**Hand-over after the customer visit: benchtop vacuum plasma cleaner**

The customer bonds and coats small sensor parts. Solvent wiping leaves films, so joints fail. They want a benchtop cleaner that treats the parts in a low-pressure glow before bonding. Similar laboratories would bring us to about 200 machines a year.

**Work**
- Flat parts up to 90 x 180 mm and 50 mm tall, 1 kg in all.
- At least 250 W into the plasma, adjustable.
- Parts must stay below 50 °C. Most runs last 5 minutes, some 30, at full power in a 25 °C room.
- Operators have no training in plasma equipment. After start they want a steady glow within 10 s of the gas flowing.
- They want to watch it, through at least 50 mm of clear view, without ultraviolet reaching their eyes.
- The door opens with one hand, by at least 100 degrees.

**Connections**
- Their own rotary pump: 4 L/s, KF25 hose, 110 V, 5 A, switched by our machine. It should reach 30 Pa within a minute and hold that with 50 cc/min of gas in total.
- Two gases out of oxygen, argon and air, each set between 20 and 80 cc/min, on 6 mm tube at 0.35 to 0.7 bar.
- One 110 V, 60 Hz, 15 A outlet for cleaner and pump together.
- No cooling water or compressed air at the bench.

**Limits**
- With the door shut: 650 mm wide, 600 deep, 450 high.
- 70 kg without the pump, so that two people can place it.

**Safety and cleanliness**
- Opening the door or a cover over bare high-voltage parts stops the plasma.
- After an emergency stop or a power cut the chamber must return to air by itself, shut off from the pump.
- No 12 mm finger may reach live or turning parts.
- Nothing in the chamber may shed oil, grease, zinc or brass, and everything there must stand oxygen plasma.

---

## What the numbers ask for

Air presses on the door over its seal, 170 mm across: π/4 × 170² × 0.101 = 2.3 kN. That is the door's main load, and it comes with every run.

Heat is the harder problem. I take a 300 W generator for the 250 W asked. I assume that about 100 W land on the live electrode and 30 W on the tray. In vacuum this heat leaves mainly through solid joints, and the bench has no water.

## Fitting chamber and electronics on the bench

The chamber stands on the left, with the matching network directly behind it. The generator is on the floor at the right, under a deck of controls. The whole measures 575 x 541 x 403 mm over feet, door bezel, pump port and screw heads.

| Choice | Taken | Alternative | Why it loses |
|---|---|---|---|
| Arrangement | side by side | generator, controls and chamber stacked in a tower | feet 50, rails 51, floor 4, generator 100, PLC on its rail 78 and flange 212 make about 495 mm; the limit is 450 |
| Chamber | cylinder, 150 bore | box, 150 wide, same 3.04 wall | the cylinder carries 0.101 × 75 / 3.04 = 2.5 MPa; the box's edges see 0.5 × 0.101 × 150² / 3.04² = 123 MPa |
| Samples | on an earthed tray | on the live electrode | a removable live tray needs a sliding RF contact and puts the parts under the strongest ion heating |
| Electrode cooling | conduction to a finned sink | hung free, cooled by radiation | bare aluminium (emissivity 0.1, 0.04 m²) sheds only 45 W at 400 °C |
| Door hinge | floats 1 mm | fixed | the free seal stands 1.13 mm proud, so a fixed hinge pinches one side first |
| Pump valve | solenoid, spring shut | motor driven | a motor leaves it open in a power cut |

## A cassette that carries samples, RF and heat

Shield, heel and shelf form an earthed C inside the chamber. The live electrode, 100 x 200 mm, hangs 2.5 mm under the shield, a gap too narrow for a glow. Between electrode and tray 64.7 mm stay free. The tray's lower corners pass the chamber wall by 3.6 mm, so the bore has little to give away.

Six aluminium nitride spacers set the gap and carry the electrode's heat into the 12.7 mm shield. It then flows through the heel and the 15 mm aluminium rear plate into 38 fins outside. They offer 38 × 2 × 60 × 114 mm² = 0.52 m². A fan in the rear panel blows room air into them through a hood.

Without a stop, the tray could be pulled off the shelf with its load. A stainless stop therefore hangs from a pivot on the shelf's front edge, and a tongue on the tray's right lip meets it after 100 mm of draw. The middle of a centred load is then still 127 − 100 − 14.5 = 12.5 mm behind that edge. A finger swings the stop aside to let the tray out or in, for cleaning and for long parts, and its own weight brings it back.

## A door that finds its own seal

The FKM ring has a 5.33 mm cord in a groove 4.2 mm deep. The door stops on the flange at (5.33 − 4.2) / 5.33 = 21% squeeze. The hinges sit on a strip that slides on three bushed screws, so the door lies flat before vacuum draws it in. Magnets hold it until then, and there is no latch.

The quartz window is 8 mm thick and rests near its rim, 78 mm across: at most 1.19 × 0.101 × 39² / 8² = 2.9 MPa. A tinted polycarbonate pane in front stops the ultraviolet that quartz lets through.

## Striking without an operator's hand

The generator runs at 13.56 MHz, a band set aside for industrial use. Two stepper motors turn the air capacitors, first to a striking preset, then to least reflection. Half a turn takes 180 / 60 = 3 s. The match box bolts flat to the rear plate, which gives the current a short, wide return.

## Gas in, gas out, and the safe state

Two needle-valve flow meters cover 10 to 100 cc/min. Their gases and the vent air enter through one manifold. Gas valves spring shut and the vent valve springs open, so a power cut brings air back.

The pump valve has a 16 mm orifice. Its spring gives 72 N shut, and air adds 30 N, so the solenoid's 120 N meets 102 N. At full lift, 6 mm on, the spring asks about 90 N.

Door, top panel and match lid each cut the generator's mains. Separately, two thermostats and the pressure switch can withdraw its enable signal. The pump runs on behind its shut valve while samples are changed.

## Making 200 a year

This volume does not repay injection moulds or stamping tools. Sheet is cut and bent, and small round vacuum parts are mostly turned.

| Pieces | Material | Process | What it asks of the shape |
|---|---|---|---|
| Frame | S235 tube, 25.4 square | saw, drill, weld, coat | vents for welding |
| Panels; floor | DC01, 1.9 mm; S235, 3.04 mm | laser, powder coat; laser, zinc plate | flat blanks |
| Shell, flanges, stubs, gas boss | 316L | roll, turn, mill, TIG | seal faces Ra 0.8 |
| Rear plate, door, bezel, hinge strip | 6061-T6 | mill, turn | cutter access; a solid steel door blank would weigh 7.9 kg, not 2.7 |
| Heel, shield, shelf | 6061-T6, bare | mill, laser | vented screws |
| Electrode, tray, match box | 5052-H32 | laser, bend | inside radius of one thickness |
| Tray stop; its pivot | 304 sheet, 3.04 mm; 316L | laser; turn, mill | loose fit, so that the stop falls by its own weight |
| Spacers; sleeves | AlN; Al2O3 | press, fire; spacers ground | plain round shapes |
| Heat sink | 6063-T6 | mill, skive | straight fins |
| Valve body; stem guide | 316L; PEEK | turn, mill | faces or bores that must agree are turned in one set-up |
| Control deck | galvanised DX51D | laser, bend | pressed-in nuts |

Bought: generator, autotransformer, capacitors, geared motors, solenoids, flow meters, gauge, PLC, screen, fans, hinges, seals, clamps and fasteners.

## Order of assembly

1. Weld and coat the frame; fit feet and floor, then transformer, generator and filter.
2. Weld the chamber and bolt on the rear plate. Build the cassette on the bench and screw it in through the door opening.
3. Slide the chamber in from the front. Add match box, coil, heat sink, lid and hood.
4. Fit pump valve, pipe, gauge and manifold, then the finished control deck.
5. Fit front panel and hinge strip. Slide in the tray and screw its stop to the shelf, then fit door and rear panel. Finish the wiring, close and test.

## Check against the brief

| Target | Verdict |
|---|---|
| Parts 90 x 180 x 50 mm | met: 64.7 mm high, tray 107 x 220 mm |
| 1 kg load | met up to the stop at 100 mm of draw, where the middle of a centred load is still over the shelf. A load set more than 12.5 mm further forward already hangs on the tray's lips there, as a centred one does beyond 112 mm with the stop swung aside, to be tested; a loaded tray needs a second hand under it as it comes out |
| 250 W, adjustable | adjustable by a knob; 250 W to be tested: the 300 W generator leaves 50 W for losses in the matching network |
| Below 50 °C, 5 minutes | to be tested; from cold the shelf is estimated to reach about 40 °C, but two runs without a pause bring it to 50 °C, so these too need the new cooling named below |
| Below 50 °C, 30 minutes at full power | **missed**: the shelf is estimated at 50 °C after 10 minutes, settling at 60 °C |
| Steady glow in 10 s | to be tested; half a turn of the capacitors takes 3 s |
| 30 Pa in a minute | to be tested; 4.8 / 4 × ln(101,325 / 30) = 10 s before line losses |
| 30 Pa at 50 cc/min | to be tested; needs 2.8 L/s of the pump's 4, so valve, pipe and hose must together pass 1 / (1 / 2.8 − 1 / 4) = 9.3 L/s, to be worked out with the hose's length |
| Two gases, 20 to 80 cc/min at 0.35 to 0.7 bar; 6 mm tube; KF25 | tube and flange met, as drawn. The meters read 10 to 100 cc/min, but on an air scale argon ends near 100 × √(29 / 40) = 85; 80 cc/min from 0.35 bar is to be tested |
| 650 x 600 x 450 mm | met: 575 x 541 x 403 |
| 70 kg | met by estimate: 56 kg |
| One 15 A outlet; switched supply for the pump | met for steady current: 650 / 110 + 5 = 10.9 A; a contactor switches the pump's socket. The inrush of transformer and pump is still to be worked out against the outlet's breaker |
| No water or compressed air | met: fans cool it, solenoids work its valves |
| View 50 mm; ultraviolet | met, 60 mm; filter to be tested |
| Door, one hand, 100 degrees | met: no latch, 180 degrees |
| Stops, covers, return to air | met by circuit and springs; the pump valve's tightness against a vented pump line is to be tested with a stronger spring, since the present one has little to spare |
| 12 mm finger | met: air slots are 4 mm wide |
| Clean chamber, oxygen plasma | clean: met, with stainless steel, aluminium, quartz, ceramics and FKM; the life of the FKM seals in oxygen plasma is to be tested |

These weak spots stay open, save the last, which I accept:
- Long runs need less power or pauses. Water cooling would help, but the bench has none. The shelf's rise over the room must fall from 60 − 25 = 35 K to well under 25 K. The heel, which the electrode warms too, is alone estimated at 47 − 25 = 22 K, so the shelf's heat must leave by its own path, down through the chamber's wall into a second heat sink above the floor's fan. This takes room under the chamber, and has to be worked out and tested with parts on the tray.
- The pump valve's spring has only a few newtons to spare over the 30 N of air and the roughly 40 N that bring its seal to the stop. A spring a tenth too weak uses them up, so it must be made stronger, within the 120 − 102 = 18 N that the solenoid has left.
- Both gases at full flow exceed what the pump can hold at 30 Pa, at best 4 / 2.8 × 50 = 71 cc/min in all. The customer must say whether more than 50 is ever wanted at that pressure.
- The pump line has no vent of its own, so an oil pump needs an anti-suck-back valve; we must ask whether the customer's has one. Oxygen can also ignite mineral oil in the pump, so for this gas the pump must be approved by its maker for oxygen and filled with PFPE oil, which may cost the customer a refit or another pump.
- The heat sink must come off before the match coil.

The model that follows still has the old shelf, cooling and valve spring. It can't be released until these are put right, and no machine may be run on oxygen until the customer's pump is settled.

design.py (build123d, millimetres) builds the pieces and their assembly, and ends with product, the parts list, where each made piece names the folder of its shop programs. Its other words: bodies: what moves as one, the first standing still; joins: how the copies of a body hold; joints: a tree, each at 0 in the pose drawn; stops: copies that meet at the end of a range; springs: their two ends; order: each copy with the way it comes from, and how far; show: about six seconds of the product at work; carries: the load of its use; yearly: how many are made in a year; spec: the ratings, loads, sizes and flows of such a product; drives: what moves each axis; tools: tool points with their payload; harnesses: wires and cables with their ends, holds and runs, cut to length; tolerances: datums, sizes and fits that matter, by piece. Part 1 of 7:

FILE: design.py
"""Benchtop vacuum plasma cleaner: 5 litre stainless chamber, 300 W at 13.56 MHz, two gases, separate pump."""
import math

from build123d import *


UP = (Align.CENTER, Align.CENTER, Align.MIN)
DOWN = (Align.CENTER, Align.CENTER, Align.MAX)
RIGHT, LEFT, REAR, FRONT, ABOVE, BELOW = (1, 0, 0), (-1, 0, 0), (0, 1, 0), (0, -1, 0), (0, 0, 1), (0, 0, -1)


def corners(a, b, at=(0, 0)):
    """The four corners of a rectangle with half sides a and b."""
    return [(at[0] + i * a, at[1] + j * b) for i, j in ((-1, -1), (1, -1), (1, 1), (-1, 1))]


def either_side(half, at=(0, 0)):
    return [(at[0] - half, at[1]), (at[0] + half, at[1])]


# ---- Stock and standards
THIN, SHEET, PLATE = 1.52, 1.9, 3.04  # sheet gauges; every bend has an inside radius of one thickness
CLEAR = {3: 3.4, 4: 4.5, 5: 5.5, 6: 6.6, 8: 8.5}  # clearance holes
WIDE = {3: 4, 4: 5.5, 5: 6, 8: 9}  # clearance holes where welded or folded pieces meet
BUSH_CLEAR = 0.5  # round the threaded bush of a fitting in a panel
PITCH = {3: 0.5, 4: 0.7, 5: 0.8, 6: 1, 8: 1.25, 10: 1.5}
CLINCH = {3: (4.2, 6.3, 1.5), 4: (5.4, 7.9, 2), 5: (6.4, 8.7, 2)}  # clinch nuts: hole, body, height
NUT = {3: (5.5, 2.4), 4: (7, 3.2), 8: (13, 4), 10: (16, 5)}  # across flats, height; M8 and M10 are thin nuts
CAP_HEAD = {3: (5.5, 2.5), 4: (7, 3), 5: (8.5, 4), 6: (10, 5)}  # ISO 4762: head, key
WASHER = {4: (4.3, 9, 0.8), 6: (6.4, 12, 1.6), 8: (8.4, 16, 1.6)}
LOCK_WASHER, WAVE_T, CHAMFER = (4.1, 7.6, 0.9), 0.5, 0.5
SINK = 2.24  # countersunk head, in screw diameters
G18, G18_PITCH, G18_CORE = 9.73, 0.907, 8.8  # pipe thread G1/8
KF25, KF16 = (40, 26.2, 25.4, 22.2), (30, 17.2, 19, 16)  # ISO 2861 flanges: outside, recess, tube, bore
KF_RIM, KF_RECESS, KF_BACK, KF_WEB = 3, 2.5, 15, 3.9  # rim, recess depth, slope of the back, gap between two faces

# ---- Frame and panels
WIDTH, DEPTH, HEIGHT, FOOT_H = 560, 460, 350, 50
TUBE, TUBE_R = 25.4, 3
TUBE_WALL, TUBE_VENT = 2, 4
TOP, MID_Z, MID_Y = FOOT_H + HEIGHT, FOOT_H + HEIGHT / 2, DEPTH / 2
OPEN_W, OPEN_D, OPEN_H = WIDTH - 2 * TUBE, DEPTH - 2 * TUBE, HEIGHT - 2 * TUBE
POST_X, POST_Y, POST_H = (WIDTH - TUBE) / 2, (DEPTH - TUBE) / 2, HEIGHT - TUBE
PANEL_GAP, PANEL_R, PANEL_SCREW = 1.5, 3, 11  # gap to the welded frame, corner radius, screws from the frame
FLANGE_GAP, CUT_R = 0.75, 1  # openings in the front panel: gap round the chamber, corner radius
TAB_LEG, TAB_TIP, TAB_T = 28, 5, 4.76  # corner tabs behind the panels
LEDGE_L, LEDGE_W = 120, 10  # ledges back each panel between its tabs
PLUG_W, PLUG_T, PLUG_R, PLUG_HOLE = 21, 4.76, 1.5, 12.7  # shuts each post and locates its weld nut
FOOT_PAD, FOOT_PAD_H, FOOT_HEX, FOOT_HEX_H = 40, 23, 21, 9
FOOT_M, FOOT_STUD, FOOT_SOLE = 10, 40, 8
WELD_NUT, WELD_NUT_SPIGOT, LOCK_NUT = (17, 8), (12.5, 1.15), (16, 8.4)  # DIN 929 and ISO 4032: across, high
FOOT_TOP = FOOT_PAD_H + FOOT_HEX_H + FOOT_STUD
FOOT_TRAVEL = FOOT_TOP + WELD_NUT[1] - FOOT_H  # until the stud leaves its nut
RIVET_HOLE, RIVET_HEAD, RIVET_INSET = 7, 0.6, 3.3  # M5 rivet nuts under the floor, inward of each rail's middle
FLOOR_W, FLOOR_D, FLOOR_SCREWS = 504, 440, (-243, 0, 243)  # it clears the posts and the welds of the corner tabs
FLOOR_UNDER = FOOT_H + TUBE + RIVET_HEAD
FLOOR_Z = FLOOR_UNDER + PLATE
VENT_SLOT, VENT_PITCH, VENT_COUNT, VENT_Z = (50, 4), (62, 12), (4, 10), 190  # air inlets in the side panels
EARTH_STUD_L, FLOOR_STUD_L, EARTH_FLANGE, EARTH_LUG = 12, 15, 1, 0.8  # M4 studs and the ring terminal under each nut
EARTH_FRONT, EARTH_REAR = (232, 150), [(-215, 135), (-50, 345)]  # the upper rear stud is for the top panel's lead
EARTH_X = 243  # the floor's studs stand just inside the side openings
EARTH_FLOOR = [(side * EARTH_X, y) for side, y in
               ((1, 45), (-1, 415), (1, 358), (1, 420), (-1, 320), (1, 320))]  # front, rear, deck, inlet, sides
SPADE_W, SPADE_T, SPADE_FOOT, SPADE_L, SPADE_RISE = 6.3, 0.8, 8, 16, 30  # earth tabs on the panels that come off
SPADE_SIDE_Z, SPADE_TOP = 112, (0, 370)

# ---- Chamber
AXIS_X, AXIS_Z = -126.5, 221
BORE, LENGTH = 150, 270
SHELL_R = BORE / 2 + PLATE
SEAL_Y = -15  # the face on which the door shuts
FLANGE_W, FLANGE_H, FLANGE_T, FLANGE_R, FLANGE_SOCKET, FLANGE_MOUTH = 222, 212, 18, 1.5, 6, 1
DOOR_RING = (164.5, 5.33)  # AS568-363
DOVETAIL_W, DOVETAIL_H, DOVETAIL_ANGLE, DOVETAIL_R, DOVETAIL_LIP, DOVETAIL_NOTCH = 9.2, 4.2, 60, 0.1, 0.4, 10
DOVETAIL_MOUTH = DOVETAIL_W - 2 * DOVETAIL_H / math.tan(math.radians(DOVETAIL_ANGLE))  # before its lips are rounded
END_Y, END_D, END_T, END_TOP, END_R = SEAL_Y + LENGTH, 196, 15, 139, 6  # rear plate; its top from the chamber's axis
END_FLANGE_T, END_SOCKET, END_RING = 12, 4, (158.3, 3.53)  # the flange that it is bolted to; ring AS568-259
END_CIRCLE, END_COUNTERBORE = 180, (11, 6.5)
END_SCREWS = [(at.position.X, at.position.Y) for at in PolarLocations(END_CIRCLE / 2, 6).locations]
BACK_Y = END_Y + END_T
SHELL_Y = SEAL_Y + FLANGE_T - FLANGE_SOCKET
SHELL_L = END_Y - END_FLANGE_T + END_SOCKET - SHELL_Y
WELD_PLAY = 0.2  # round what is set into a hole and welded
SOCKET_D, SHELL_PORT, GAUGE_PORT = 2 * (SHELL_R + WELD_PLAY), 25.5, 19.05
STRIP_THREAD, BOX_THREAD, BOSS_THREAD, HINGE_THREAD = 13.5, 10, 7, 13  # depths of blind threads
STUB_L, STUB_ROOT = 36, 73.5  # KF stubs; radius at which stubs end inside the shell
PUMP_Y, PUMP_DIP = 200, 30  # the pump stub leaves to the right, this many degrees under the level
GAUGE_Y, GAUGE_RISE = 205, 35  # the Pirani's stub leaves beside the electrode's shield, this many degrees over the level
GAUGE_WAY = Vector(math.cos(math.radians(GAUGE_RISE)), 0, math.sin(math.radians(GAUGE_RISE)))
GAUGE_FACE = Vector(AXIS_X, GAUGE_Y, AXIS_Z) + GAUGE_WAY * (BORE / 2 + STUB_L)
GAS_Y, BOSS_D, BOSS_H, BOSS_BORE, BOSS_SCREW, BOSS_RING = 70, 38, 12, 5, 13.5, (9, 2.5)  # gas boss on the shell
BOSS_TOP, BOSS_L = AXIS_Z + SHELL_R + BOSS_H, SHELL_R + BOSS_H - STUB_ROOT
GROOVE = {1.5: (2, 1.15), 2: (2.7, 1.5), 2.5: (3.3, 1.9), 3.53: (4.7, 2.7)}  # face grooves by cord: width, depth
CRADLE_W, CRADLE_TOP, CRADLE_GAP, CRADLE_SCREWS = 196, 72, 163, corners(90, 60)
CRADLE_X, FRONT_FOOT_Y, REAR_FOOT_Y, CRADLE_TOE = 88, 34, 252, 10  # screws into the floor
FOOT_SLOT = 9, 6  # in the feet of cradles and port plate
SADDLE_Y, SADDLE_W, SADDLE_HORN, SADDLE_KNEE = 233, 110, 5, 20  # rear cradle
CRADLE_Y, CRADLE_H = SEAL_Y + FLANGE_T, AXIS_Z - FLOOR_Z
SENSOR_AT, SENSOR_GAP = (95, 90), 0.5  # door sensor in the flange's corner
# It is sure to switch at 3.2; the vented door, lying on its seal, stands 1.6 off, and 2.2 at the worst of the tolerances.
SENSOR_M, SENSOR_PITCH, SENSOR_THREAD, SENSOR_L, SENSOR_PLUG, SENSOR_NUT = 12, 1, 35, 50, 8, (17, 4)
PAD_Y, PAD_RISE = 130, 30  # thermostat pad on the shell's right, this many degrees over the level
PAD_W, PAD_T, PAD_H = 36, 19.05, 6
PAD_WAY = Vector(math.cos(math.radians(PAD_RISE)), 0, math.sin(math.radians(PAD_RISE)))
THERMOSTAT_SCREWS, THERMOSTAT_TABS = either_side(12), either_side(4.5)  # half-inch snap disc
THERMOSTAT_H, THERMOSTAT_EAR, THERMOSTAT_THREAD = 20, 0.6, 7
REAR_THERMOSTAT = (85, 46)  # the second one is on the rear plate, and ends the run if the heat sink gets no air
REAR_THERMOSTAT_SCREWS = [(REAR_THERMOSTAT[0], REAR_THERMOSTAT[1] + up) for up, _ in THERMOSTAT_SCREWS]
CHAMBER_FAN_AT = (AXIS_X, 115)  # it blows room air up through the floor and round the shell

# ---- Heat sink on the rear plate, over the match box; heights from the chamber's axis
# A fan in the rear panel blows room air through a hood into the fins. The match lid is the hood's floor, and its slots feed the box.
HEAT_SINK_W, HEAT_SINK_T, HEAT_SINK_LOW, HEAT_SINK_THREAD = 138, 9, 27, 9
HEAT_SINK_H, HEAT_SINK_MID = END_TOP - HEAT_SINK_LOW, (END_TOP + HEAT_SINK_LOW) / 2
HEAT_SINK_SCREWS = [p for up in (-46, 0, 46) for p in either_side(63, (0, HEAT_SINK_MID + up))]
FIN_L, FIN_H, FIN_T, FIN_PITCH, FIN_COUNT = 114, 60, 0.8, 3, 38
HOOD_W, HOOD_H, HOOD_L, HOOD_BRIM, HOOD_LAP = 120, 119, 107, 14, 15  # it laps the fins' tips and ends 2 before the fan
HOOD_Y = HEAT_SINK_T + FIN_H - HOOD_LAP + HOOD_L / 2  # its middle, from the rear plate
HOOD_SCREWS = corners(HOOD_W / 2 + 8, 26, (0, 90))  # into the match lid

# ---- Electrode cassette, tray and feedthrough; heights from the chamber's axis
# Shield, heel and shelf make an earthed C, which is built on the bench and screwed to the rear plate through the door.
# The live electrode hangs under the shield; the samples lie on the earthed tray.
DARK_SPACE = 2.5  # between live and earthed metal, too narrow for a glow
CASSETTE_W, CASSETTE_R, CASSETTE_END = 106, 4, END_Y - 0.5  # only the heel touches the rear plate
SHIELD_L, SHIELD_T, SHELF_L, SHELF_T = 226, 12.7, 240, 9.53
HEEL_T, HEEL_TOP, HEEL_FOOT, HEEL_HOLE = 18, 37, -34, 13.5  # the terminal screw goes in by the hole
HEEL_Y = END_Y - HEEL_T
HEEL_SCREWS, HEEL_THREAD, HEEL_SCREW_L = corners(44, 18), 9, 25  # into the rear plate
JOINT_SCREWS, JOINT_THREAD = either_side(30, (0, END_Y - HEEL_T / 2)), 17  # shield and shelf into the heel
HEEL_PINS, PIN_D, PIN_L, PIN_SEAT, PIN_SOCKET = either_side(44), 6, 24, 5.98, (6.2, 8)  # pressed into the heel
ELECTRODE_W, ELECTRODE_L, ELECTRODE_T, ELECTRODE_R = 100, 200, 2.28, 6
ELECTRODE_Y, ELECTRODE_Z = HEEL_Y - DARK_SPACE - ELECTRODE_L / 2, HEEL_TOP - DARK_SPACE - ELECTRODE_T
TAIL_W, TAIL_HOLE = 20, 6.5  # the electrode's tail runs down behind the heel and yields to the feedthrough
CHANNEL_W, CHANNEL_H = TAIL_W + 2 * DARK_SPACE, ELECTRODE_T + 2 * DARK_SPACE
SPACERS = [p for y in (-67, 0, 67) for p in either_side(26, (0, ELECTRODE_Y + y))]
SPACER_D, SPACER_BORE, ELECTRODE_SCREW_L = 20, 7, 16  # the electrode can grow 0.5 each way round each sleeve
SLEEVE_D, SLEEVE_L, SLEEVE_HEAD, SPRING_WASHER = 6, 7, (11, 2), (3.2, 7, 0.6)  # washer DIN 6796
WELL_D, WELL_FLOOR = 12.5, 5  # the live nuts lie in wells of the shield, under an earthed cover
WELL_COVER, WELL_VENT, WELL_SCREWS = (76, 160), 2, [(0, ELECTRODE_Y + y) for y in (-45, 45)]
PERFORATION, PERFORATION_PITCH, PERFORATION_COUNT = 5, 14, (7, 15)
TRAY_L, TRAY_LIP, TRAY_PLAY, TRAY_GRIP, TRAY_R = 220, 6, 0.5, (30, 20), 3
TRAY_Y, TRAY_NOSE = HEEL_Y - TRAY_L / 2, -TRAY_L / 2 - 3 * THIN  # it stops on the heel
TRAY_KNOB, TRAY_KNOB_Z, TRAY_KNOB_THREAD = (14, 16), 12, 8
TRAY_DRAW, TRAY_TONGUE, SHELF_FRONT = 100, (7, 15), CASSETTE_END - SHELF_L  # a tongue on the right lip ends the draw; reach, length
TRAY_STOP_X, TRAY_STOP_W, TRAY_STOP_L, TRAY_STOP_PLAY = 44, 9, 11, 0.3  # it hangs before the shelf, and a finger swings it aside
STOP_PIVOT_D, STOP_PIVOT_HEAD, STOP_PIVOT_NECK, STOP_PIVOT_L, STOP_THREAD = 5.5, (8.5, 2.5), (3, 1.2), 8, 9.5
FEED_Z, ROD_D, ROD_COLLAR, ROD_COLLAR_H, ROD_TAIL, ROD_THREAD = -18, 8, 20, 4, 37, 15
ROD_CHAMFER, ROD_SOCKET, ROD_TOMMY = 0.8, 9, (3, 4)  # a pin in the cross hole holds it against its nut; size, from the end
BUSH_D, BUSH_H, BUSH_SLEEVE, BUSH_LAP, BUSH_PLAY, CAP_H, CAP_RECESS = 28, 6, 15, 4, 0.2, 10, 5
ROD_RING, BUSH_RING = (11, 2), (19, 2)
BUSH_SEAT, BUSH_SUNK = BUSH_D + 0.5, BUSH_H + ROD_COLLAR_H - DARK_SPACE
BUSH_Y, BUSH_L = END_Y + BUSH_SUNK - BUSH_H, END_T - BUSH_SUNK + BUSH_LAP
FEED_NUT_Y = BACK_Y + CAP_H + WASHER[8][2] + WAVE_T
FEED_STRAP_Y = FEED_NUT_Y + NUT[8][1]

# ---- Door
DOOR_W, DOOR_T, DOOR_R, DOOR_EDGE, DOOR_SWING = 223, 20, 2, 1.5, 180
DOOR_Y = SEAL_Y - DOOR_T
BEZEL_D, BEZEL_H, BEZEL_EDGE, BEZEL_MOUTH, SIGHT = 127, 18, 3, 86, 60
BEZEL_M, BEZEL_PITCH, BEZEL_SPIGOT, POCKET_H, RELIEF_W, RELIEF_H, RELIEF_D = 90, 1.5, 10, 11, 2.5, 1.1, 90.5
WINDOW_D, WINDOW_T, WINDOW_SEAT, WINDOW_RING = 80, 8, 80.5, (66.3, 3.53)  # ring AS568-231
CUSHION_T, CUSHION_BORE = 1, 64
WINDOW_BED = (76, 90, 0.5)  # a PTFE ring in the thread's relief keeps the quartz off the metal and stops the squeeze
WINDOW_Z = WINDOW_BED[2] - POCKET_H
UV_FILTER_T = 2  # tinted pane that stops the ultraviolet which quartz lets through
BEZEL_GAP = 0.5  # under its shoulder, for the tolerance of the panes
BEZEL_LIP = WINDOW_Z + WINDOW_T + CUSHION_T + UV_FILTER_T - BEZEL_GAP
SPANNER_HOLE, SPANNER_Z = (8.2, 6), 7.5  # underneath the rim, for a pin spanner DIN 1810 B
SPANNER_WAYS = [Vector(FRONT).rotate(Axis.Z, turn) for turn in (-20, 20)]
STRIP_W, STRIP_GAP, STRIP_EDGE = 25.4, 1, 1
HINGE_L, HINGE_W, HINGE_T, HINGE_HOLES, HINGE_UP, KNUCKLE_L = 40, 40, 5, 25, 60, 16
HINGE_PIN = 4
HINGE_X, HINGE_Y = AXIS_X - (DOOR_W + STRIP_GAP) / 2, DOOR_Y - HINGE_T
LINER_W, LINER_T, LINER_EDGE, STRIP_BACK = 14, 0.5, 5.3, 0.5  # PTFE between strip and flange; gap to the panel
FLANGE_X = AXIS_X - FLANGE_W / 2
STRIP_X, STRIP_T = FLANGE_X - LINER_T, -DOOR_Y - STRIP_BACK
STRIP_STEP = (STRIP_X - HINGE_X + STRIP_GAP / 2, DOOR_T + STRIP_GAP)  # clears the door's edge
# The strip floats on three bushed shoulder screws, so that the door lies flat on its seal before the vacuum draws it in.
STRIP_SCREWS, STRIP_SCREW_Y = (-85, 0, 85), -9.5  # in the flange's edge
SHOULDER_D, SHOULDER_L, SHOULDER_M, SHOULDER_THREAD = 8, 12, 6, 11  # ISO 7379
SHOULDER_HEAD, SHOULDER_NECK, SHOULDER_KEY = (13, 5.5), (4.58, 2.5), (4, 3.3)  # across, long
STRIP_FLOAT = 1  # outward, just short of the free seal's height, so that the vented door still lies on it
STRIP_SPARE, STRIP_PLAY = 0.3, 0.2  # inward past the shut door; under the bushes' flanges
SLIDE_D, SLIDE_L, SLIDE_FLANGE = 10, 8, (13, 1)  # the bushes
STRIP_SLOTS, STRIP_RECESS = (10.6, 10.2, 10.6), 13.6  # widths: the middle slot carries the door
STRIP_SLOT_Z, STRIP_SLOT_L = DOOR_Y - STRIP_SCREW_Y + (STRIP_SPARE - STRIP_FLOAT) / 2, SLIDE_D + STRIP_FLOAT + STRIP_SPARE
STRIP_WEB = SHOULDER_L - LINER_T - SLIDE_FLANGE[1] - STRIP_PLAY
STRIP_RECESS_L, STRIP_RECESS_H = STRIP_RECESS + STRIP_FLOAT + STRIP_SPARE, STRIP_W - STRIP_WEB
CATCH_AT, MAGNET_D, MAGNET_T = [(50, -92), (50, 92)], 12, 3  # facing magnets hold the door on its seal with 26 N
MAGNET_SEAT, MAGNET_DEEP = MAGNET_D + 0.2, MAGNET_T + 0.2
CONTACT_AT, CONTACT_M, CONTACT_L, CONTACT_GAP = (-50, 92), 6, 15, 0.3  # a spring plunger earths the door before it seals
CONTACT_PIN, CONTACT_PIN_L, CONTACT_STROKE = 2.7, 7, 2

# ---- Instruments on the front panel, at x and z
SCREEN_AT, SCREEN_W, SCREEN_H, SCREEN_T = (145.5, 300), 138, 86, 5
SCREEN_GLASS, SCREEN_RECESS, SCREEN_LAMP_D, SCREEN_LAMP_X, SCREEN_LAMP_PITCH = (96, 54), (110, 68), 3.5, 58, 12
SCREEN_CUT, SCREEN_DEEP, SCREEN_CLAMP_X = (131, 79), 32, 40
SWITCH_AT, SWITCH_W, SWITCH_T, SWITCH_DISPLAY = (33, 300), 31, 7, (26, 19)
SWITCH_CUT, SWITCH_DEEP = 28.5, 25
METER_X, METER_Z, METER_W, METER_H, METER_T, METER_PORTS = (18, 52), 152, 20, 106, 22, 80
METER_TUBE, FLOAT_D, FLOAT_RISE = (-26, 22), 3, 45  # ends of the tapered bore from the meter's middle
METER_PLUG, METER_PLUG_H = 12, 5  # shuts the top of the bore
METER_STUD, METER_STUD_L, METER_TAIL = 10, 10, 24  # M10 x 1 studs with 6 mm tube nipples
NEEDLE_KNOB, NEEDLE_KNOB_L, NEEDLE_TOP, GLAND_H = 19, 14, 44, 5
NEEDLE_M, NEEDLE_PITCH, NEEDLE_SEAT = 6, 0.5, 7
COLUMNS, ROWS = (118, 193), (118.5, 192.5)
KNOB_AT, START_AT, EMERGENCY_AT, STOP_AT = [(x, z) for z in ROWS[::-1] for x in COLUMNS]
KNOB_SKIRT, KNOB_D, KNOB_H, KNOB_CAP, KNOB_LIFT, KNOB_TURN = 40, 27, 19, 15, 1, 300
POT_SHAFT, POT_SHAFT_L, POT_FLAT, KNOB_SCREW_H, KNOB_SCREW_L = 6, 18, 1, 10.5, 5
POT_HOLE, POT_TAB, POT_TAB_HOLE = 8.3, 11.5, 3  # its tab keeps it from turning
BUTTON_BEZEL, BUTTON_BEZEL_H, BUTTON_D, BUTTON_TOP, BUTTON_TRAVEL = 31, 10, 25, 12.5, 4
BUTTON_M, BUTTON_HOLE, BUTTON_DEEP = 22, 22.3, 38  # IEC 60947-5-1 mounting
MUSHROOM_D, MUSHROOM_H, MUSHROOM_TOP, MUSHROOM_COLLAR = 40, 12, 26, (29.5, 8)

# ---- Vacuum line and gas manifold
VALVE_A, VALVE_STUB_L = 50, 28  # KF25 angle valve: from each port's face to the other's axis; heights from the seat's port
VALVE_W, VALVE_R, VALVE_FOOT, VALVE_SEAT, VALVE_TOP, VALVE_BORE, VALVE_LIFT = 50.8, 2, 26, 34, 70, 40, 6
VALVE_ORIFICE = 16
POPPET_D, POPPET_T, POPPET_RING, POPPET_RECESS = 33, 6, (18, 1.5), (21.5, 1.2)  # 38 N bring its rim onto the seat
POPPET_SPIGOT, POPPET_STEM, POPPET_M, POPPET_STUD, POPPET_RELIEF, POPPET_THREAD = (23, 4), (10, 37), 6, 10, (4.6, 2), 8
# The poppet's undercut and the retainer's cone make a dovetail, whose mouth of 1.25 lies 0.3 beyond the middle of the seal's cord.
POPPET_LIP, POPPET_LAND, POPPET_ROOT_R = 20.7, 0.1, 0.2
RETAINER_LIP, RETAINER_ROOT, RETAINER_T, RETAINER_NOSE = 18.2, 16.2, 1.1, (12, 6)
RETAINER_SCREW_L, SCREW_VENT = 12, 1.1
SPRING_D, SPRING_WIRE, SPRING_COILS = 28, 2.2, 4
SPRING_FITTED, SPRING_FREE = 24, 48  # 72 N shut, against 30 N of air from a vented pump
GUIDE_T, GUIDE_SPIGOT, GUIDE_BORE = 2, (13.95, 3), 10.1  # the stem's bush; the spring holds it in the bonnet
BONNET_T, BONNET_SPIGOT, BONNET_RING, BONNET_SCREWS, BONNET_THREAD = 10, (39.9, 6), (42, 2), corners(20.5, 20.5), 8
BONNET_WELL, BONNET_RELIEF, BONNET_CUP, BONNET_HOLE = 10.5, 30.5, SPRING_D + 0.6, 14
SPRING_Z, BONNET_Z, ARMATURE_Z = VALVE_SEAT + POPPET_T, VALVE_TOP + BONNET_T, VALVE_SEAT + POPPET_STEM[1]
GUIDE_Z = SPRING_Z + SPRING_FITTED + GUIDE_T
PILOT_M, PILOT_PITCH, PILOT_THREAD = 30, 1, 7  # the solenoid's core tube screws into the bonnet
PILOT_RING, PILOT_HEX = (33, 2), (41, 6)
VALVE_COIL_D, VALVE_COIL_H, VALVE_COIL_BOX = 72, 65, (16, 22, 24, 48)
PUMP_WAY = Vector(math.cos(math.radians(PUMP_DIP)), 0, -math.sin(math.radians(PUMP_DIP)))
SHELL_PORTS = [(Vector(0, y - SHELL_Y, 0) + Vector(way) * SHELL_R, Vector(way), d)
               for y, way, d in ((PUMP_Y, PUMP_WAY, SHELL_PORT), (GAS_Y, ABOVE, SHELL_PORT), (GAUGE_Y, GAUGE_WAY, GAUGE_PORT))]
PUMP_FACE = Vector(AXIS_X, PUMP_Y, AXIS_Z) + PUMP_WAY * (STUB_ROOT + STUB_L)
PIPE_X, _, PIPE_Z = PUMP_FACE + PUMP_WAY * (KF_WEB + VALVE_A)
PIPE_Y, PORT_Y = PUMP_Y + VALVE_A + KF_WEB, DEPTH + 27  # the pipe's two faces
BELLOWS_D, BELLOWS_L, BELLOWS_CUFF = 38, 80, 3  # takes up the play between the welded chamber and the rear port
BELLOWS_BORE, BELLOWS_PLY, BELLOWS_FOLDS = 25.5, 0.2, 18
BELLOWS_Y = PIPE_Y + STUB_L - BELLOWS_CUFF
PIPE_L = PORT_Y - STUB_L - (BELLOWS_Y + BELLOWS_L - BELLOWS_CUFF)
PORT_W, PORT_TOP, PORT_R, PORT_ARCH = 76, 55, 5, (44, 16)  # the port plate stands on the floor and bears the pump's hose
PORT_M, PORT_SCREWS, PORT_HOLE, PORT_FOOT_X, PORT_FOOT_Y = 3, corners(24, 24), 44, 30, 426
STAND_W, STAND_T, STAND_ARCH, STAND_FOOT_X, STAND_FOOT_Y = 82, 4.76, (54, 20), 34, 252  # the valve's own foot on the floor
STAND_Y, STAND_HOLE, STAND_SCREWS = PUMP_Y + VALVE_A - VALVE_FOOT, KF25[0] + 2, BONNET_SCREWS[2:]
RING_SCREENS = {KF16: (0.4, 1.6, 2.4, 5), KF25: (0.4, 4.4, 5, 4)}  # before gauge and valve: thickness, holes, pitch, rows
MANIFOLD_W, MANIFOLD_H, MANIFOLD_ENDS = 44, 30, (-38, 62)  # ends from the gas boss
GALLERY_Z, SEATS_Y = 10, (-22, 22, 48)  # gas 1, gas 2, vent
SEAT_Z, SEAT_BORE, SOLENOID_M, SOLENOID_THREAD, PLUNGER_D, PLUNGER_LIFT = 19, 2.5, 14, 6, 8, 1.5
INLET_Z, INLET_BORE, OUTLET_BORE, PORT_DEEP, PORT_THREAD, FITTING_H = 21, 3, 4, 10, 8, 19
CHECK_VALVE_H = 30  # it opens at 1 bar, and so keeps its flow meter's tube at the pressure of its scale
SEAT_PITCH, SEAT_THREAD, SEAT_CROWN, SEAT_CROWN_H = 1, 8, 4.5, 0.5  # each plunger shuts on a raised rim
GALLERY_L = MANIFOLD_ENDS[1] - SEATS_Y[0] + 2
BULKHEADS, BULKHEAD_M = [(-70, 102), (-35, 102)], 14  # gas inlets in the rear panel
GAS_TUBE, GAS_RUNS, CLIPS_Y, CLIP_W, CLIP_T, CLIP_SCREW = 6, (6, 22), (335, 250, 130), 10, 1.2, 11  # tubes along the floor

# ---- Matching network, in the box's frame: x from the chamber's axis, y from the rear plate, z from its underside
BOX_W, BOX_D, BOX_H, BOX_BRIM, BOX_SEAM = 200, 128, 98, 14, 0.3
BOX_PILLAR, BOX_PILLAR_H = (-90, 112), 65  # under the end that stands off the chamber
BOX_Z = FLOOR_Z + BOX_PILLAR_H
BOX_SCREWS = [(x, z) for x in (-32, 32) for z in (10, -52)]  # into the rear plate, from the chamber's axis
BOX_FEED_HOLE, BOX_SHAFT_HOLE, BOX_JACK_HOLE = 32, 10, 14
BOX_VENT_SLOT, BOX_VENT_PITCH, BOX_VENT_COUNT = (28, 4), (34, 10), (2, 8)  # under and over the coil
LID_R, LID_SCREW_OUT, LID_SCREW_END = 2, 8.5, 14  # screws from the box's sides and ends
REAR_BRIM, BRIM_RELIEF, LID_SWITCH_X = 116, 2, -80  # the lid also holds the motors' wall, and presses a switch on it
CAP_X, CAP_Y, CAP_SPAN, CAP_AXIS = 65, 29, 66, 40  # tune on the left, load on the right; front end plate; plate to plate
CAP_PLATE, CAP_VANE_R, CAP_FEET, CAP_POSTS, CAP_SHAFT, CAP_SHAFT_L = (50, 72, 7), 22, 17, 14, 6, 11
CAP_WIPER = (10, 0.5)  # the leaf that joins the shaft to the rotor's post
TUNE_VANES, LOAD_VANES = (17, 3.2, 0.6), (34, 1.6, 0.4)  # count, pitch, thickness
TERMINAL_Z, SHAFT_Z, CAP_REAR_Y = THIN + CAP_PLATE[1], THIN + CAP_AXIS, CAP_Y + CAP_SPAN
COIL_D, COIL_WIRE, COIL_TURNS, COIL_EYE = 52, 4, 9, 10  # 2.3 microhenry
COIL_PITCH = CAP_SPAN / COIL_TURNS
EYE_T, EYE_W, EYE_RAMP = 0.4 * COIL_WIRE, 1.96 * COIL_WIRE, 1.2 * COIL_WIRE  # as the hammer leaves them
STRAP_W, STRAP_T, STRAP_R, STRAP_GAP = 10, 0.76, 3, 6  # the input strap ends this far inside the box
STRAP_JOG = 30  # the output strap steps aside to pass the coil's eye
COIL_WASHER = (3.2, 9, 0.8)  # ISO 7093; it lifts one eye as the input strap lifts the other
COUPLING_D, COUPLING_L, COUPLING_Y, COUPLING_SCREW, COUPLING_HUB, COUPLING_TENON = 19, 22.5, 101.5, 4, 6.5, (8, 1.5)
MOTOR_D, MOTOR_L, MOTOR_OFFSET, MOTOR_EARS, MOTOR_EAR_T, MOTOR_SHAFT, MOTOR_SHAFT_L = 35, 27, 10, 42, 1, 5, 12
CAP_FLAT, MOTOR_FLAT, CAP_THREAD = 0.5, 1, 8  # flats under the set screws; threads in the end plates
COUPLING_SCREW_L, FLAG_SCREW_L = 6, 12  # the head of the motor hub's screw passes a home sensor
HOME_R, HOME_ANGLE, HOME_GAP = 15, 45, 0.6  # from the shaft; over the level, toward the box's middle; to the head
HOME_M, HOME_PITCH, HOME_L, HOME_NUT = 5, 0.5, 25, (8, 2.5)
FLAG_Y = COUPLING_Y + COUPLING_L - COUPLING_SCREW
HOME_Y = FLAG_Y + CAP_HEAD[3][0] / 2 + HOME_GAP
JACK_X, JACK_Z, JACK_HOLES = CAP_X - CAP_POSTS, TERMINAL_Z + STRAP_T + 1.5, corners(9.1, 9.1)  # type N
EARTH_STRAP_Z = 88
BOARD_T, BOARD_LIFT, BOARD_HOLE, BOARD_MARGIN, BOARD_CORNER = 1.6, 10, 3.2, 4.5, 2
MATCH_BOARD, MATCH_BOARD_AT = (70, 84), (-1, 50)
MATCH_PLUGS = {  # headers: place on the board and nets from pin 1
    "J1": (0, 35, "+24C GND REFL FWD RF_ON TUNED TOP LID"),
    "J2": (-14, -35, "LOAD1 LOAD2 LOAD3 LOAD4 +24M"),
    "J3": (14, -35, "TUNE1 TUNE2 TUNE3 TUNE4 +24M"),
    "J5": (-27, -3, "+24M LOAD_HOME GND"),
    "J6": (27, 20, "+24M TUNE_HOME GND"),
    "J7": (20, 35, "TOP LID"),
}

# ---- Power units on the floor and control deck, at x and y
GENERATOR_AT, GENERATOR_SIZE, GENERATOR_EAR = (150, 210), (170, 250, 100), 2
GENERATOR_SCREWS = corners(65, 133)
TRANSFORMER_AT, TRANSFORMER_D, TRANSFORMER_H, TRANSFORMER_THREAD = (-150, 345), 125, 55, 14  # screwed from below
FILTER_AT, FILTER_SIZE, FILTER_SCREWS, FILTER_EAR = (150, 390), (64, 50, 30), [(0, -31), (0, 31)], 1
DECK_X, DECK_Y, DECK_LIPS, PILLAR_H = (16, 252), (66, 426), (12, 24), 120
DECK_Z = FLOOR_Z + PILLAR_H + SHEET
PILLARS = [(x, y) for x in (58, 242) for y in (100.5, 392)]  # the valve's coil and the generator slide out past them
PILLAR_HEX, PILLAR_STUD, PILLAR_THREAD = {4: 7, 5: 8}, 8, 12
DUCT_W, DUCT_H, DUCT_WALL, DUCT_BARB, DUCT_ROWS = 25, 40, 1.5, 0.5, (80, 235, 263)  # two for 24 V, the last for mains
DUCT_X, DUCT_L, DUCT_SCREW, DUCT_SLOT, DUCT_PITCH = 130, 220, 30, 10, 20  # screws from its ends
GROMMET_AT, GROMMET_HOLE, MOUNT_W, MOUNT_H = (175, 402), 20, 19, 5  # mains wires rise through the deck; cable tie mounts
RAIL_W, RAIL_H, RAIL_HAT, RAIL_T, RAIL_HOLE = 35, 7.5, 27, 1, 5.2  # EN 60715 top-hat rail
RAIL_SCREW = 20  # from its ends
CONTROL_RAIL, POWER_RAIL = (22, 158, 128), (22, 345, 220)  # left end, y, length
PLC = 110, 90, 36, 45, 70  # rail devices: width, height, shoulder, nose, depth
SUPPLY, CONTACTOR = (40, 125, 100, 110, 113), (45, 58, 51, 35, 73)
BREAKER, TERMINAL, END_STOP = (17.8, 85, 44, 45, 68), (5.2, 47.7, 31.5, 33.4, 42), (8, 44, 22, 20, 30)
PLC_PITCH, POLE_PITCH, SUPPLY_PITCH, SUPPLY_ROWS, PLC_PORT_X = 3.5, 8.5, 7.5, 45, 35  # wire entries
ENTRY_HEIGHT = 0.6  # of a device's shoulder
INTERFACE_BOARD, INTERFACE_BOARD_AT = (88, 104), (199, 161)
INTERFACE_PLUGS = {  # headers: place on the board and nets from pin 1
    "J1": (22, 34, "+24V GND"),  # supply
    "J2": (-19.5, 45, "GUARD VAC GAS1 GAS2 VENT RF LID PUMP +24C ALARM"),  # PLC outputs: three groups, each behind its feed
    "J3": (6, 45, "+24C PIRANI GND RF RF_REAR +24C GND"),  # gauge, rear thermostat and sink fan
    "J4": (-1, 34, MATCH_PLUGS["J1"][2]),  # match board
    "J5": (-28, 34, "GUARD GND PUMP GND"),  # contactor coils
    "J6": (21.5, 45, "+24C GND"),  # fan
    "J7": (33, 34, "RUN TOP"),  # cover switch
    "J8": (-21, -45, "+24C GND RUN ESTOP DOOR PRESS RF_ON TUNED GAUGE FWD"),  # PLC inputs
    "J9": (14, -45, "GAS1 GND GAS2 GND VENT GND VALVE GND +24C DOOR GND +24C GND RF_REAR RF_COOL"),  # valves, door, fan, thermostat
    "J10": (-22, -35, "REF SET GND +24C GND +24C PRESS GND"),  # knob, screen and pressure switch
    "J11": (14, -35, "+24P SAFE SAFE RUN RUN GND ALARM GND +24C ESTOP"),  # buttons
    "J12": (8, 3, "REF SET GND FWD REFL ENABLE"),  # generator
}

# ---- Rear panel, at x and z, and cover switch
FAN_AT, FAN_W, FAN_T, FAN_BORE, FAN_HUB, FAN_FLANGE, FAN_SCREWS = (125, 308), 120, 25, 115.6, 42, 4, corners(52.5, 52.5)
SINK_FAN_AT = (AXIS_X, AXIS_Z + 81)
GRILLE_RADII, GRILLE_SLOT, GRILLE_SPOKE, GUARD_T = range(26, 56, 7), 4, 5, 4  # in rear panel, floor and fan guards
INLET_AT, INLET_CUT, INLET_SCREW = (215, 145), (35, 56), 23
OUTLET_AT, OUTLET_CUT, OUTLET_SCREW = (145, 145), (32.5, 25), 20.5
SOCKET_FLANGE, SOCKET_DEEP, SOCKET_R = 3, 24, 2
COVER_SWITCH_Y, COVER_SWITCH_T, COVER_SWITCH_RISE, COVER_SWITCH_HOLES = 235, 10.3, 9, [(-11.1, 5.15), (11.1, -5.15)]  # V3 size
COVER_SWITCH_FREE, COVER_SWITCH_TRAVEL = 10.75, 2.2  # the plunger's height with the top panel off, and its stroke
COVER_SWITCH_Z, COVER_SWITCH_X = TOP - SHEET - COVER_SWITCH_RISE, OPEN_W / 2 - 24
BRACKET_END, BRACKET_LOW = 17, -12  # edges from the switch's middle


# ======== Shared features

def half_section(*points):
    """The half section of a turned piece, as radius and height, to revolve about z."""
    with BuildSketch(Plane.XZ) as section:
        Polygon(*points, align=None)
    return section.sketch


def folded(plane, t, *points):
    """The section of a sheet with square bends, from the corners of its middle line."""
    line = [Vector(p) for p in points]
    ways = [(b - a).normalized() for a, b in zip(line, line[1:])]
    left = [Vector(-w.Y, w.X) * (t / 2) for w in ways]
    shifts = [left[0], *(a + b for a, b in zip(left, left[1:])), left[-1]]
    outline = [p - s for p, s in zip(line, shifts)] + [p + s for p, s in zip(line, shifts)][::-1]
    with BuildSketch(plane) as section:
        Polygon(*[(p.X, p.Y) for p in outline], align=None)
        for corner, shift, a, b in zip(line[1:], shifts[1:], ways, ways[1:]):
            inward = shift * a.cross(b).Z
            fillet(section.vertices().sort_by_distance(corner - inward)[0], 2 * t)
            fillet(section.vertices().sort_by_distance(corner + inward)[0], t)
    return section.sketch


def hexagon(across, z=0):
    with BuildSketch(Plane.XY.offset(z)) as section:
        RegularPolygon(across / 2, 6, major_radius=False)
    return section.sketch


def on(at, way, x_way=None):
    """A place whose z points along way; on upright faces its y points up."""
    way = Vector(way)
    return Plane(at, x_dir=x_way or (Vector(ABOVE).cross(way) if abs(way.Z) < 1 else RIGHT), z_dir=way).location


def round_bar(d, z0, z1, at=((0, 0),), mode=Mode.ADD):
    with Locations(*[(x, y, (z0 + z1) / 2) for x, y in at]):
        Cylinder(d / 2, abs(z1 - z0), mode=mode)


def bore(d, z0, z1, at=((0, 0),)):
    round_bar(d, z0, z1, at, Mode.SUBTRACT)


def block(w, h, z0, z1, at=((0, 0),), mode=Mode.ADD):
    with Locations(*[(x, y, (z0 + z1) / 2) for x, y in at]):
        Box(w, h, abs(z1 - z0), mode=mode)


def pocket(w, h, z0, z1, at=((0, 0),)):
    block(w, h, z0, z1, at, Mode.SUBTRACT)


def drill(places, d, depth):
    """Holes that go down each place's z."""
    with Locations(*places):
        Cylinder(d / 2, depth, align=DOWN, mode=Mode.SUBTRACT)


def tap(places, d, depth):
    """Blind threads, with the core hole two pitches deeper."""
    drill(places, d, depth)
    drill(places, d - PITCH[d], depth + 2 * PITCH[d])


def cut_circles(d, at):
    with Locations(*at):
        Circle(d / 2, mode=Mode.SUBTRACT)


def ring_groove(ring, z, way=-1):
    """The section of a face groove for vacuum: the O-ring lies against its inner wall."""
    r, (wide, deep) = ring[0] / 2, GROOVE[ring[1]]
    return half_section((r, z), (r + wide, z), (r + wide, z + way * deep), (r, z + way * deep))


def board_holes(size, at=(0, 0)):
    return corners(size[0] / 2 - BOARD_MARGIN, size[1] / 2 - BOARD_MARGIN, at)


def panel_screws(w, h):
    return corners(w / 2 - PANEL_SCREW, h / 2 - PANEL_SCREW)


def shifted(points, at):
    return [(at[0] + x, at[1] + y) for x, y in points]


RAILS_Y = (TUBE / 2, MID_Y, DEPTH - TUBE / 2)
FLOOR_FIXINGS = [(x, y + (-RIVET_INSET if y > MID_Y else RIVET_INSET)) for y in RAILS_Y for x in FLOOR_SCREWS]
CRADLE_FIXINGS = [p for y in (FRONT_FOOT_Y, REAR_FOOT_Y) for p in either_side(CRADLE_X, (AXIS_X, y))]
PORT_FIXINGS, STAND_FIXINGS = either_side(PORT_FOOT_X, (PIPE_X, PORT_FOOT_Y)), either_side(STAND_FOOT_X, (PIPE_X, STAND_FOOT_Y))
GENERATOR_FIXINGS, FILTER_FIXINGS = shifted(GENERATOR_SCREWS, GENERATOR_AT), shifted(FILTER_SCREWS, FILTER_AT)
CLIP_FIXINGS = [(x + side * CLIP_SCREW, y) for x, side in zip(GAS_RUNS, (-1, 1)) for y in CLIPS_Y]
BOX_FIXING = shifted([BOX_PILLAR], (AXIS_X, BACK_Y))
FLOOR_NUTS = {4: FILTER_FIXINGS + CLIP_FIXINGS + shifted(FAN_SCREWS, CHAMBER_FAN_AT) + BOX_FIXING,
              5: CRADLE_FIXINGS + GENERATOR_FIXINGS + PILLARS + PORT_FIXINGS + STAND_FIXINGS}
RAIL_FIXINGS = [p for x, y, long in (CONTROL_RAIL, POWER_RAIL) for p in either_side(long / 2 - RAIL_SCREW, (x + long / 2, y))]
DUCT_FIXINGS = [p for y in DUCT_ROWS for p in either_side(DUCT_L / 2 - DUCT_SCREW, (DUCT_X, y))]
HINGE_SCREWS_Z = [h + s * HINGE_HOLES / 2 for h in (-HINGE_UP, HINGE_UP) for s in (-1, 1)]
CAP_FIXINGS = [p for x in (-CAP_X, CAP_X) for p in corners(CAP_FEET, CAP_SPAN / 2, (x, CAP_Y + CAP_SPAN / 2))]
LID_SCREWS = [(s * (BOX_W / 2 + LID_SCREW_OUT), y) for s in (-1, 1) for y in (LID_SCREW_END, BOX_D / 2, BOX_D - LID_SCREW_END)]
LID_SCREWS += either_side(REAR_BRIM / 2 - LID_SCREW_OUT, (0, BOX_D + LID_SCREW_OUT))
HOME_SENSORS = either_side(CAP_X - HOME_R * math.cos(math.radians(HOME_ANGLE)), (0, SHAFT_Z + HOME_R * math.sin(math.radians(HOME_ANGLE))))
LID_SWITCH_FIXINGS = [(LID_SWITCH_X - x, BOX_H - COVER_SWITCH_RISE + y) for x, y in COVER_SWITCH_HOLES]
MOTOR_FIXINGS = [p for x in (-CAP_X, CAP_X) for p in either_side(MOTOR_EARS / 2, (x, SHAFT_Z - MOTOR_OFFSET))]
JACK_FIXINGS = shifted(JACK_HOLES, (JACK_X, JACK_Z))
EARTH_STRAP_AT = [(CAP_X + CAP_POSTS, EARTH_STRAP_Z)]
# The coil joins the two stators, so that its 1.4 kV stand on ceramic alone; the tune capacitor's shaft has only the electrode's 410 V.
FRONT_STATOR_POST, REAR_STATOR_POST, ROTOR_POST = CAP_TERMINALS = [(0, 0), *either_side(CAP_POSTS, (0, CAP_SPAN))]
TUNE_STATOR, TUNE_ROTOR = shifted([FRONT_STATOR_POST, ROTOR_POST], (-CAP_X, CAP_Y))
LOAD_STATOR, LOAD_ROTOR = shifted([REAR_STATOR_POST, ROTOR_POST], (CAP_X, CAP_Y))
COIL_ENDS = [TUNE_STATOR, LOAD_STATOR]


# ======== Frame and panels

def frame_tube(long, mitred=False, rivets=()):
    """Square tube along x, with a vent for welding in the face that looks to +y."""
    with BuildPart() as tube:
        with BuildSketch(Plane.YZ):
            RectangleRounded(TUBE, TUBE, TUBE_R)
            RectangleRounded(TUBE - 2 * TUBE_WALL, TUBE - 2 * TUBE_WALL, TUBE_R - TUBE_WALL, mode=Mode.SUBTRACT)
        extrude(amount=long / 2, both=True)
        if mitred:
            with BuildSketch():
                Trapezoid(long, TUBE, 45)
            extrude(amount=TUBE, both=True, mode=Mode.INTERSECT)
        drill([on((0, TUBE / 2, 0), REAR)], TUBE_VENT, TUBE / 2)
        if rivets:
            drill([(x, RIVET_INSET, TUBE / 2) for x in rivets], RIVET_HOLE, TUBE / 2)
    return tube.part


def make_post():
    return frame_tube(POST_H)


def make_top_rail():
    return frame_tube(WIDTH, mitred=True)


def make_top_side_rail():
    return frame_tube(DEPTH, mitred=True)


def make_bottom_rail():
    return frame_tube(OPEN_W, rivets=FLOOR_SCREWS)


def make_bottom_side_rail():
    return frame_tube(OPEN_D)


def make_corner_tab():
    with BuildPart() as tab:
        with BuildSketch():
            Polygon((0, 0), (TAB_LEG, 0), (TAB_LEG, TAB_TIP), (TAB_TIP, TAB_LEG), (0, TAB_LEG), align=None)
            cut_circles(4, [(PANEL_SCREW, PANEL_SCREW)])
        extrude(amount=TAB_T)
    return tab.part


def make_panel_ledge():
    """Its edge on the frame is y = 0, its face under the panel z = 0."""
    with BuildPart() as ledge:
        with BuildSketch() as outline:
            Rectangle(LEDGE_L, LEDGE_W, align=(Align.CENTER, Align.MIN))
            fillet(outline.vertices().group_by(Axis.Y)[-1], PANEL_R)
        extrude(amount=-PLATE)
    return ledge.part


def make_foot_plug():
    with BuildPart() as plug:
        with BuildSketch():
            RectangleRounded(PLUG_W, PLUG_W, PLUG_R)
            Circle(PLUG_HOLE / 2, mode=Mode.SUBTRACT)
        extrude(amount=PLUG_T)
    return plug.part


def make_switch_bracket():
    """The top panel rests on its upper edge, which so sets the cover switch's stroke; the origin is the switch's middle."""
    root, top = COVER_SWITCH_X - OPEN_W / 2, COVER_SWITCH_RISE
    with BuildPart() as bracket:
        with BuildSketch():
            Polygon((root, BRACKET_LOW), (BRACKET_END, BRACKET_LOW), (BRACKET_END, top), (root, top), align=None)
            cut_circles(3, COVER_SWITCH_HOLES)
        extrude(amount=-PLATE)
    return bracket.part


def panel_blank(w, h):
    """The outline and corner holes of the panel for a frame opening of w by h. A panel's outer face is z = 0."""
    with BuildSketch() as blank:
        RectangleRounded(w - 2 * PANEL_GAP, h - 2 * PANEL_GAP, PANEL_R)
        cut_circles(WIDE[4], panel_screws(w, h))
    return blank.sketch

def make_front_panel():
    with BuildPart() as panel:
        with BuildSketch():
            add(panel_blank(OPEN_W, OPEN_H))
            with Locations((0, -MID_Z)):
                with Locations((AXIS_X, AXIS_Z)):
                    RectangleRounded(FLANGE_W + 2 * FLANGE_GAP, FLANGE_H + 2 * FLANGE_GAP, CUT_R, mode=Mode.SUBTRACT)
                with Locations(SCREEN_AT):
                    RectangleRounded(*SCREEN_CUT, CUT_R, mode=Mode.SUBTRACT)
                with Locations(SWITCH_AT):
                    RectangleRounded(SWITCH_CUT, SWITCH_CUT, CUT_R, mode=Mode.SUBTRACT)
                cut_circles(BUTTON_HOLE, [START_AT, STOP_AT, EMERGENCY_AT])
                cut_circles(METER_STUD + BUSH_CLEAR, [(x, METER_Z + s * METER_PORTS / 2) for x in METER_X for s in (-1, 1)])
                cut_circles(POT_HOLE, [KNOB_AT])
                cut_circles(POT_TAB_HOLE, shifted([(POT_TAB, 0)], KNOB_AT))
        extrude(amount=-SHEET)
    return panel.part


def make_top_panel():
    with BuildPart() as panel:
        extrude(panel_blank(OPEN_W, OPEN_D), amount=-SHEET)
    return panel.part


def make_side_panel():
    with BuildPart() as panel:
        with BuildSketch():
            add(panel_blank(OPEN_D, OPEN_H))
            with Locations((0, VENT_Z - MID_Z)), GridLocations(*VENT_PITCH, *VENT_COUNT):
                SlotOverall(*VENT_SLOT, mode=Mode.SUBTRACT)
        extrude(amount=-SHEET)
    return panel.part


def fan_grille(at=(0, 0)):
    """Rings of slots between four spokes."""
    with BuildSketch() as slots:
        for r in GRILLE_RADII:
            spoke = math.degrees((GRILLE_SPOKE + GRILLE_SLOT) / 2 / r)
            for quarter in range(45, 360, 90):
                with BuildLine(mode=Mode.PRIVATE):
                    arc = CenterArc(at, r, quarter + spoke, 90 - 2 * spoke)
                SlotArc(arc, GRILLE_SLOT)
    return slots.sketch


def make_rear_panel():
    def from_behind(at):
        return -at[0], at[1] - MID_Z

    with BuildPart() as panel:
        with BuildSketch():
            add(panel_blank(OPEN_W, OPEN_H))
            for at in (FAN_AT, SINK_FAN_AT):
                add(fan_grille(from_behind(at)), mode=Mode.SUBTRACT)
                cut_circles(CLEAR[4], shifted(FAN_SCREWS, from_behind(at)))
            cut_circles(PORT_HOLE, [from_behind((PIPE_X, PIPE_Z))])
            cut_circles(WIDE[PORT_M], shifted(PORT_SCREWS, from_behind((PIPE_X, PIPE_Z))))
            cut_circles(BULKHEAD_M + BUSH_CLEAR, [from_behind(at) for at in BULKHEADS])
            for at, cut, screw in ((INLET_AT, INLET_CUT, INLET_SCREW), (OUTLET_AT, OUTLET_CUT, OUTLET_SCREW)):
                with Locations(from_behind(at)):
                    RectangleRounded(*cut, SOCKET_R, mode=Mode.SUBTRACT)
                    cut_circles(CLEAR[3], either_side(screw))
        extrude(amount=-SHEET)
    return panel.part


def make_floor():
    with BuildPart() as floor:
        with BuildSketch():
            with Locations((0, MID_Y)):
                RectangleRounded(FLOOR_W, FLOOR_D, PANEL_R)
            add(fan_grille(CHAMBER_FAN_AT), mode=Mode.SUBTRACT)
            cut_circles(WIDE[5], FLOOR_FIXINGS)
            cut_circles(4, EARTH_FLOOR)
            cut_circles(CLEAR[6], [TRANSFORMER_AT])
            for size, at in FLOOR_NUTS.items():
                cut_circles(CLINCH[size][0], at)
        extrude(amount=PLATE)
    return floor.part


# ======== Chamber

def make_chamber_flange():
    """The seal face is z = 0."""
    r, root = sum(DOOR_RING) / 2, DOVETAIL_W / 2
    flank = [(root, -DOVETAIL_H), (DOVETAIL_MOUTH / 2, 0), (root, 0), (root, 1)]
    with BuildPart() as flange:
        with BuildSketch():
            RectangleRounded(FLANGE_W, FLANGE_H, FLANGE_R)
            Circle(BORE / 2, mode=Mode.SUBTRACT)
        extrude(amount=-FLANGE_T)
        chamfer(flange.faces().sort_by(Axis.Z)[-1].inner_wires().edges(), FLANGE_MOUTH)
        bore(SOCKET_D, -FLANGE_T, FLANGE_SOCKET - FLANGE_T)
        with BuildSketch(Plane.XZ) as dovetail:
            Polygon(*[(r + x, z) for x, z in flank], *[(r - x, z) for x, z in flank[::-1]], align=None)
            fillet(dovetail.vertices().sort_by_distance((r, 0))[:2], DOVETAIL_LIP)
            fillet(dovetail.vertices().group_by(Axis.Y)[0], DOVETAIL_R)
        revolve(axis=Axis.Z, mode=Mode.SUBTRACT)
        drill([(0, r, 0)], DOVETAIL_NOTCH, DOVETAIL_H)  # lets the cutter in and the ring out
        bore(6, -FLANGE_T, 0, CRADLE_SCREWS)
        tap([on((-FLANGE_W / 2, y, SEAL_Y - STRIP_SCREW_Y), LEFT) for y in STRIP_SCREWS], SHOULDER_M, STRIP_THREAD)
        drill(CATCH_AT, MAGNET_SEAT, MAGNET_DEEP)
        bore(SENSOR_M, -FLANGE_T, 0, [SENSOR_AT])
        bore(CONTACT_M, -FLANGE_T, 0, [CONTACT_AT])
    return flange.part


def make_chamber_shell():
    """Rolled and seam welded; along y from its front end."""
    with BuildPart() as shell:
        with BuildSketch(Plane.XZ):
            Circle(SHELL_R)
            Circle(BORE / 2, mode=Mode.SUBTRACT)
        extrude(amount=-SHELL_L)
        for at, way, d in SHELL_PORTS:
            drill([on(at + way, way)], d, d / 2)
    return shell.part


def make_rear_flange():
    """The seal face is z = 0."""
    with BuildPart() as flange:
        round_bar(END_D, -END_FLANGE_T, 0)
        bore(BORE, -END_FLANGE_T, 0)
        bore(SOCKET_D, -END_FLANGE_T, END_SOCKET - END_FLANGE_T)
        revolve(ring_groove(END_RING, 0), Axis.Z, mode=Mode.SUBTRACT)
        bore(6, -END_FLANGE_T, 0, END_SCREWS)
    return flange.part
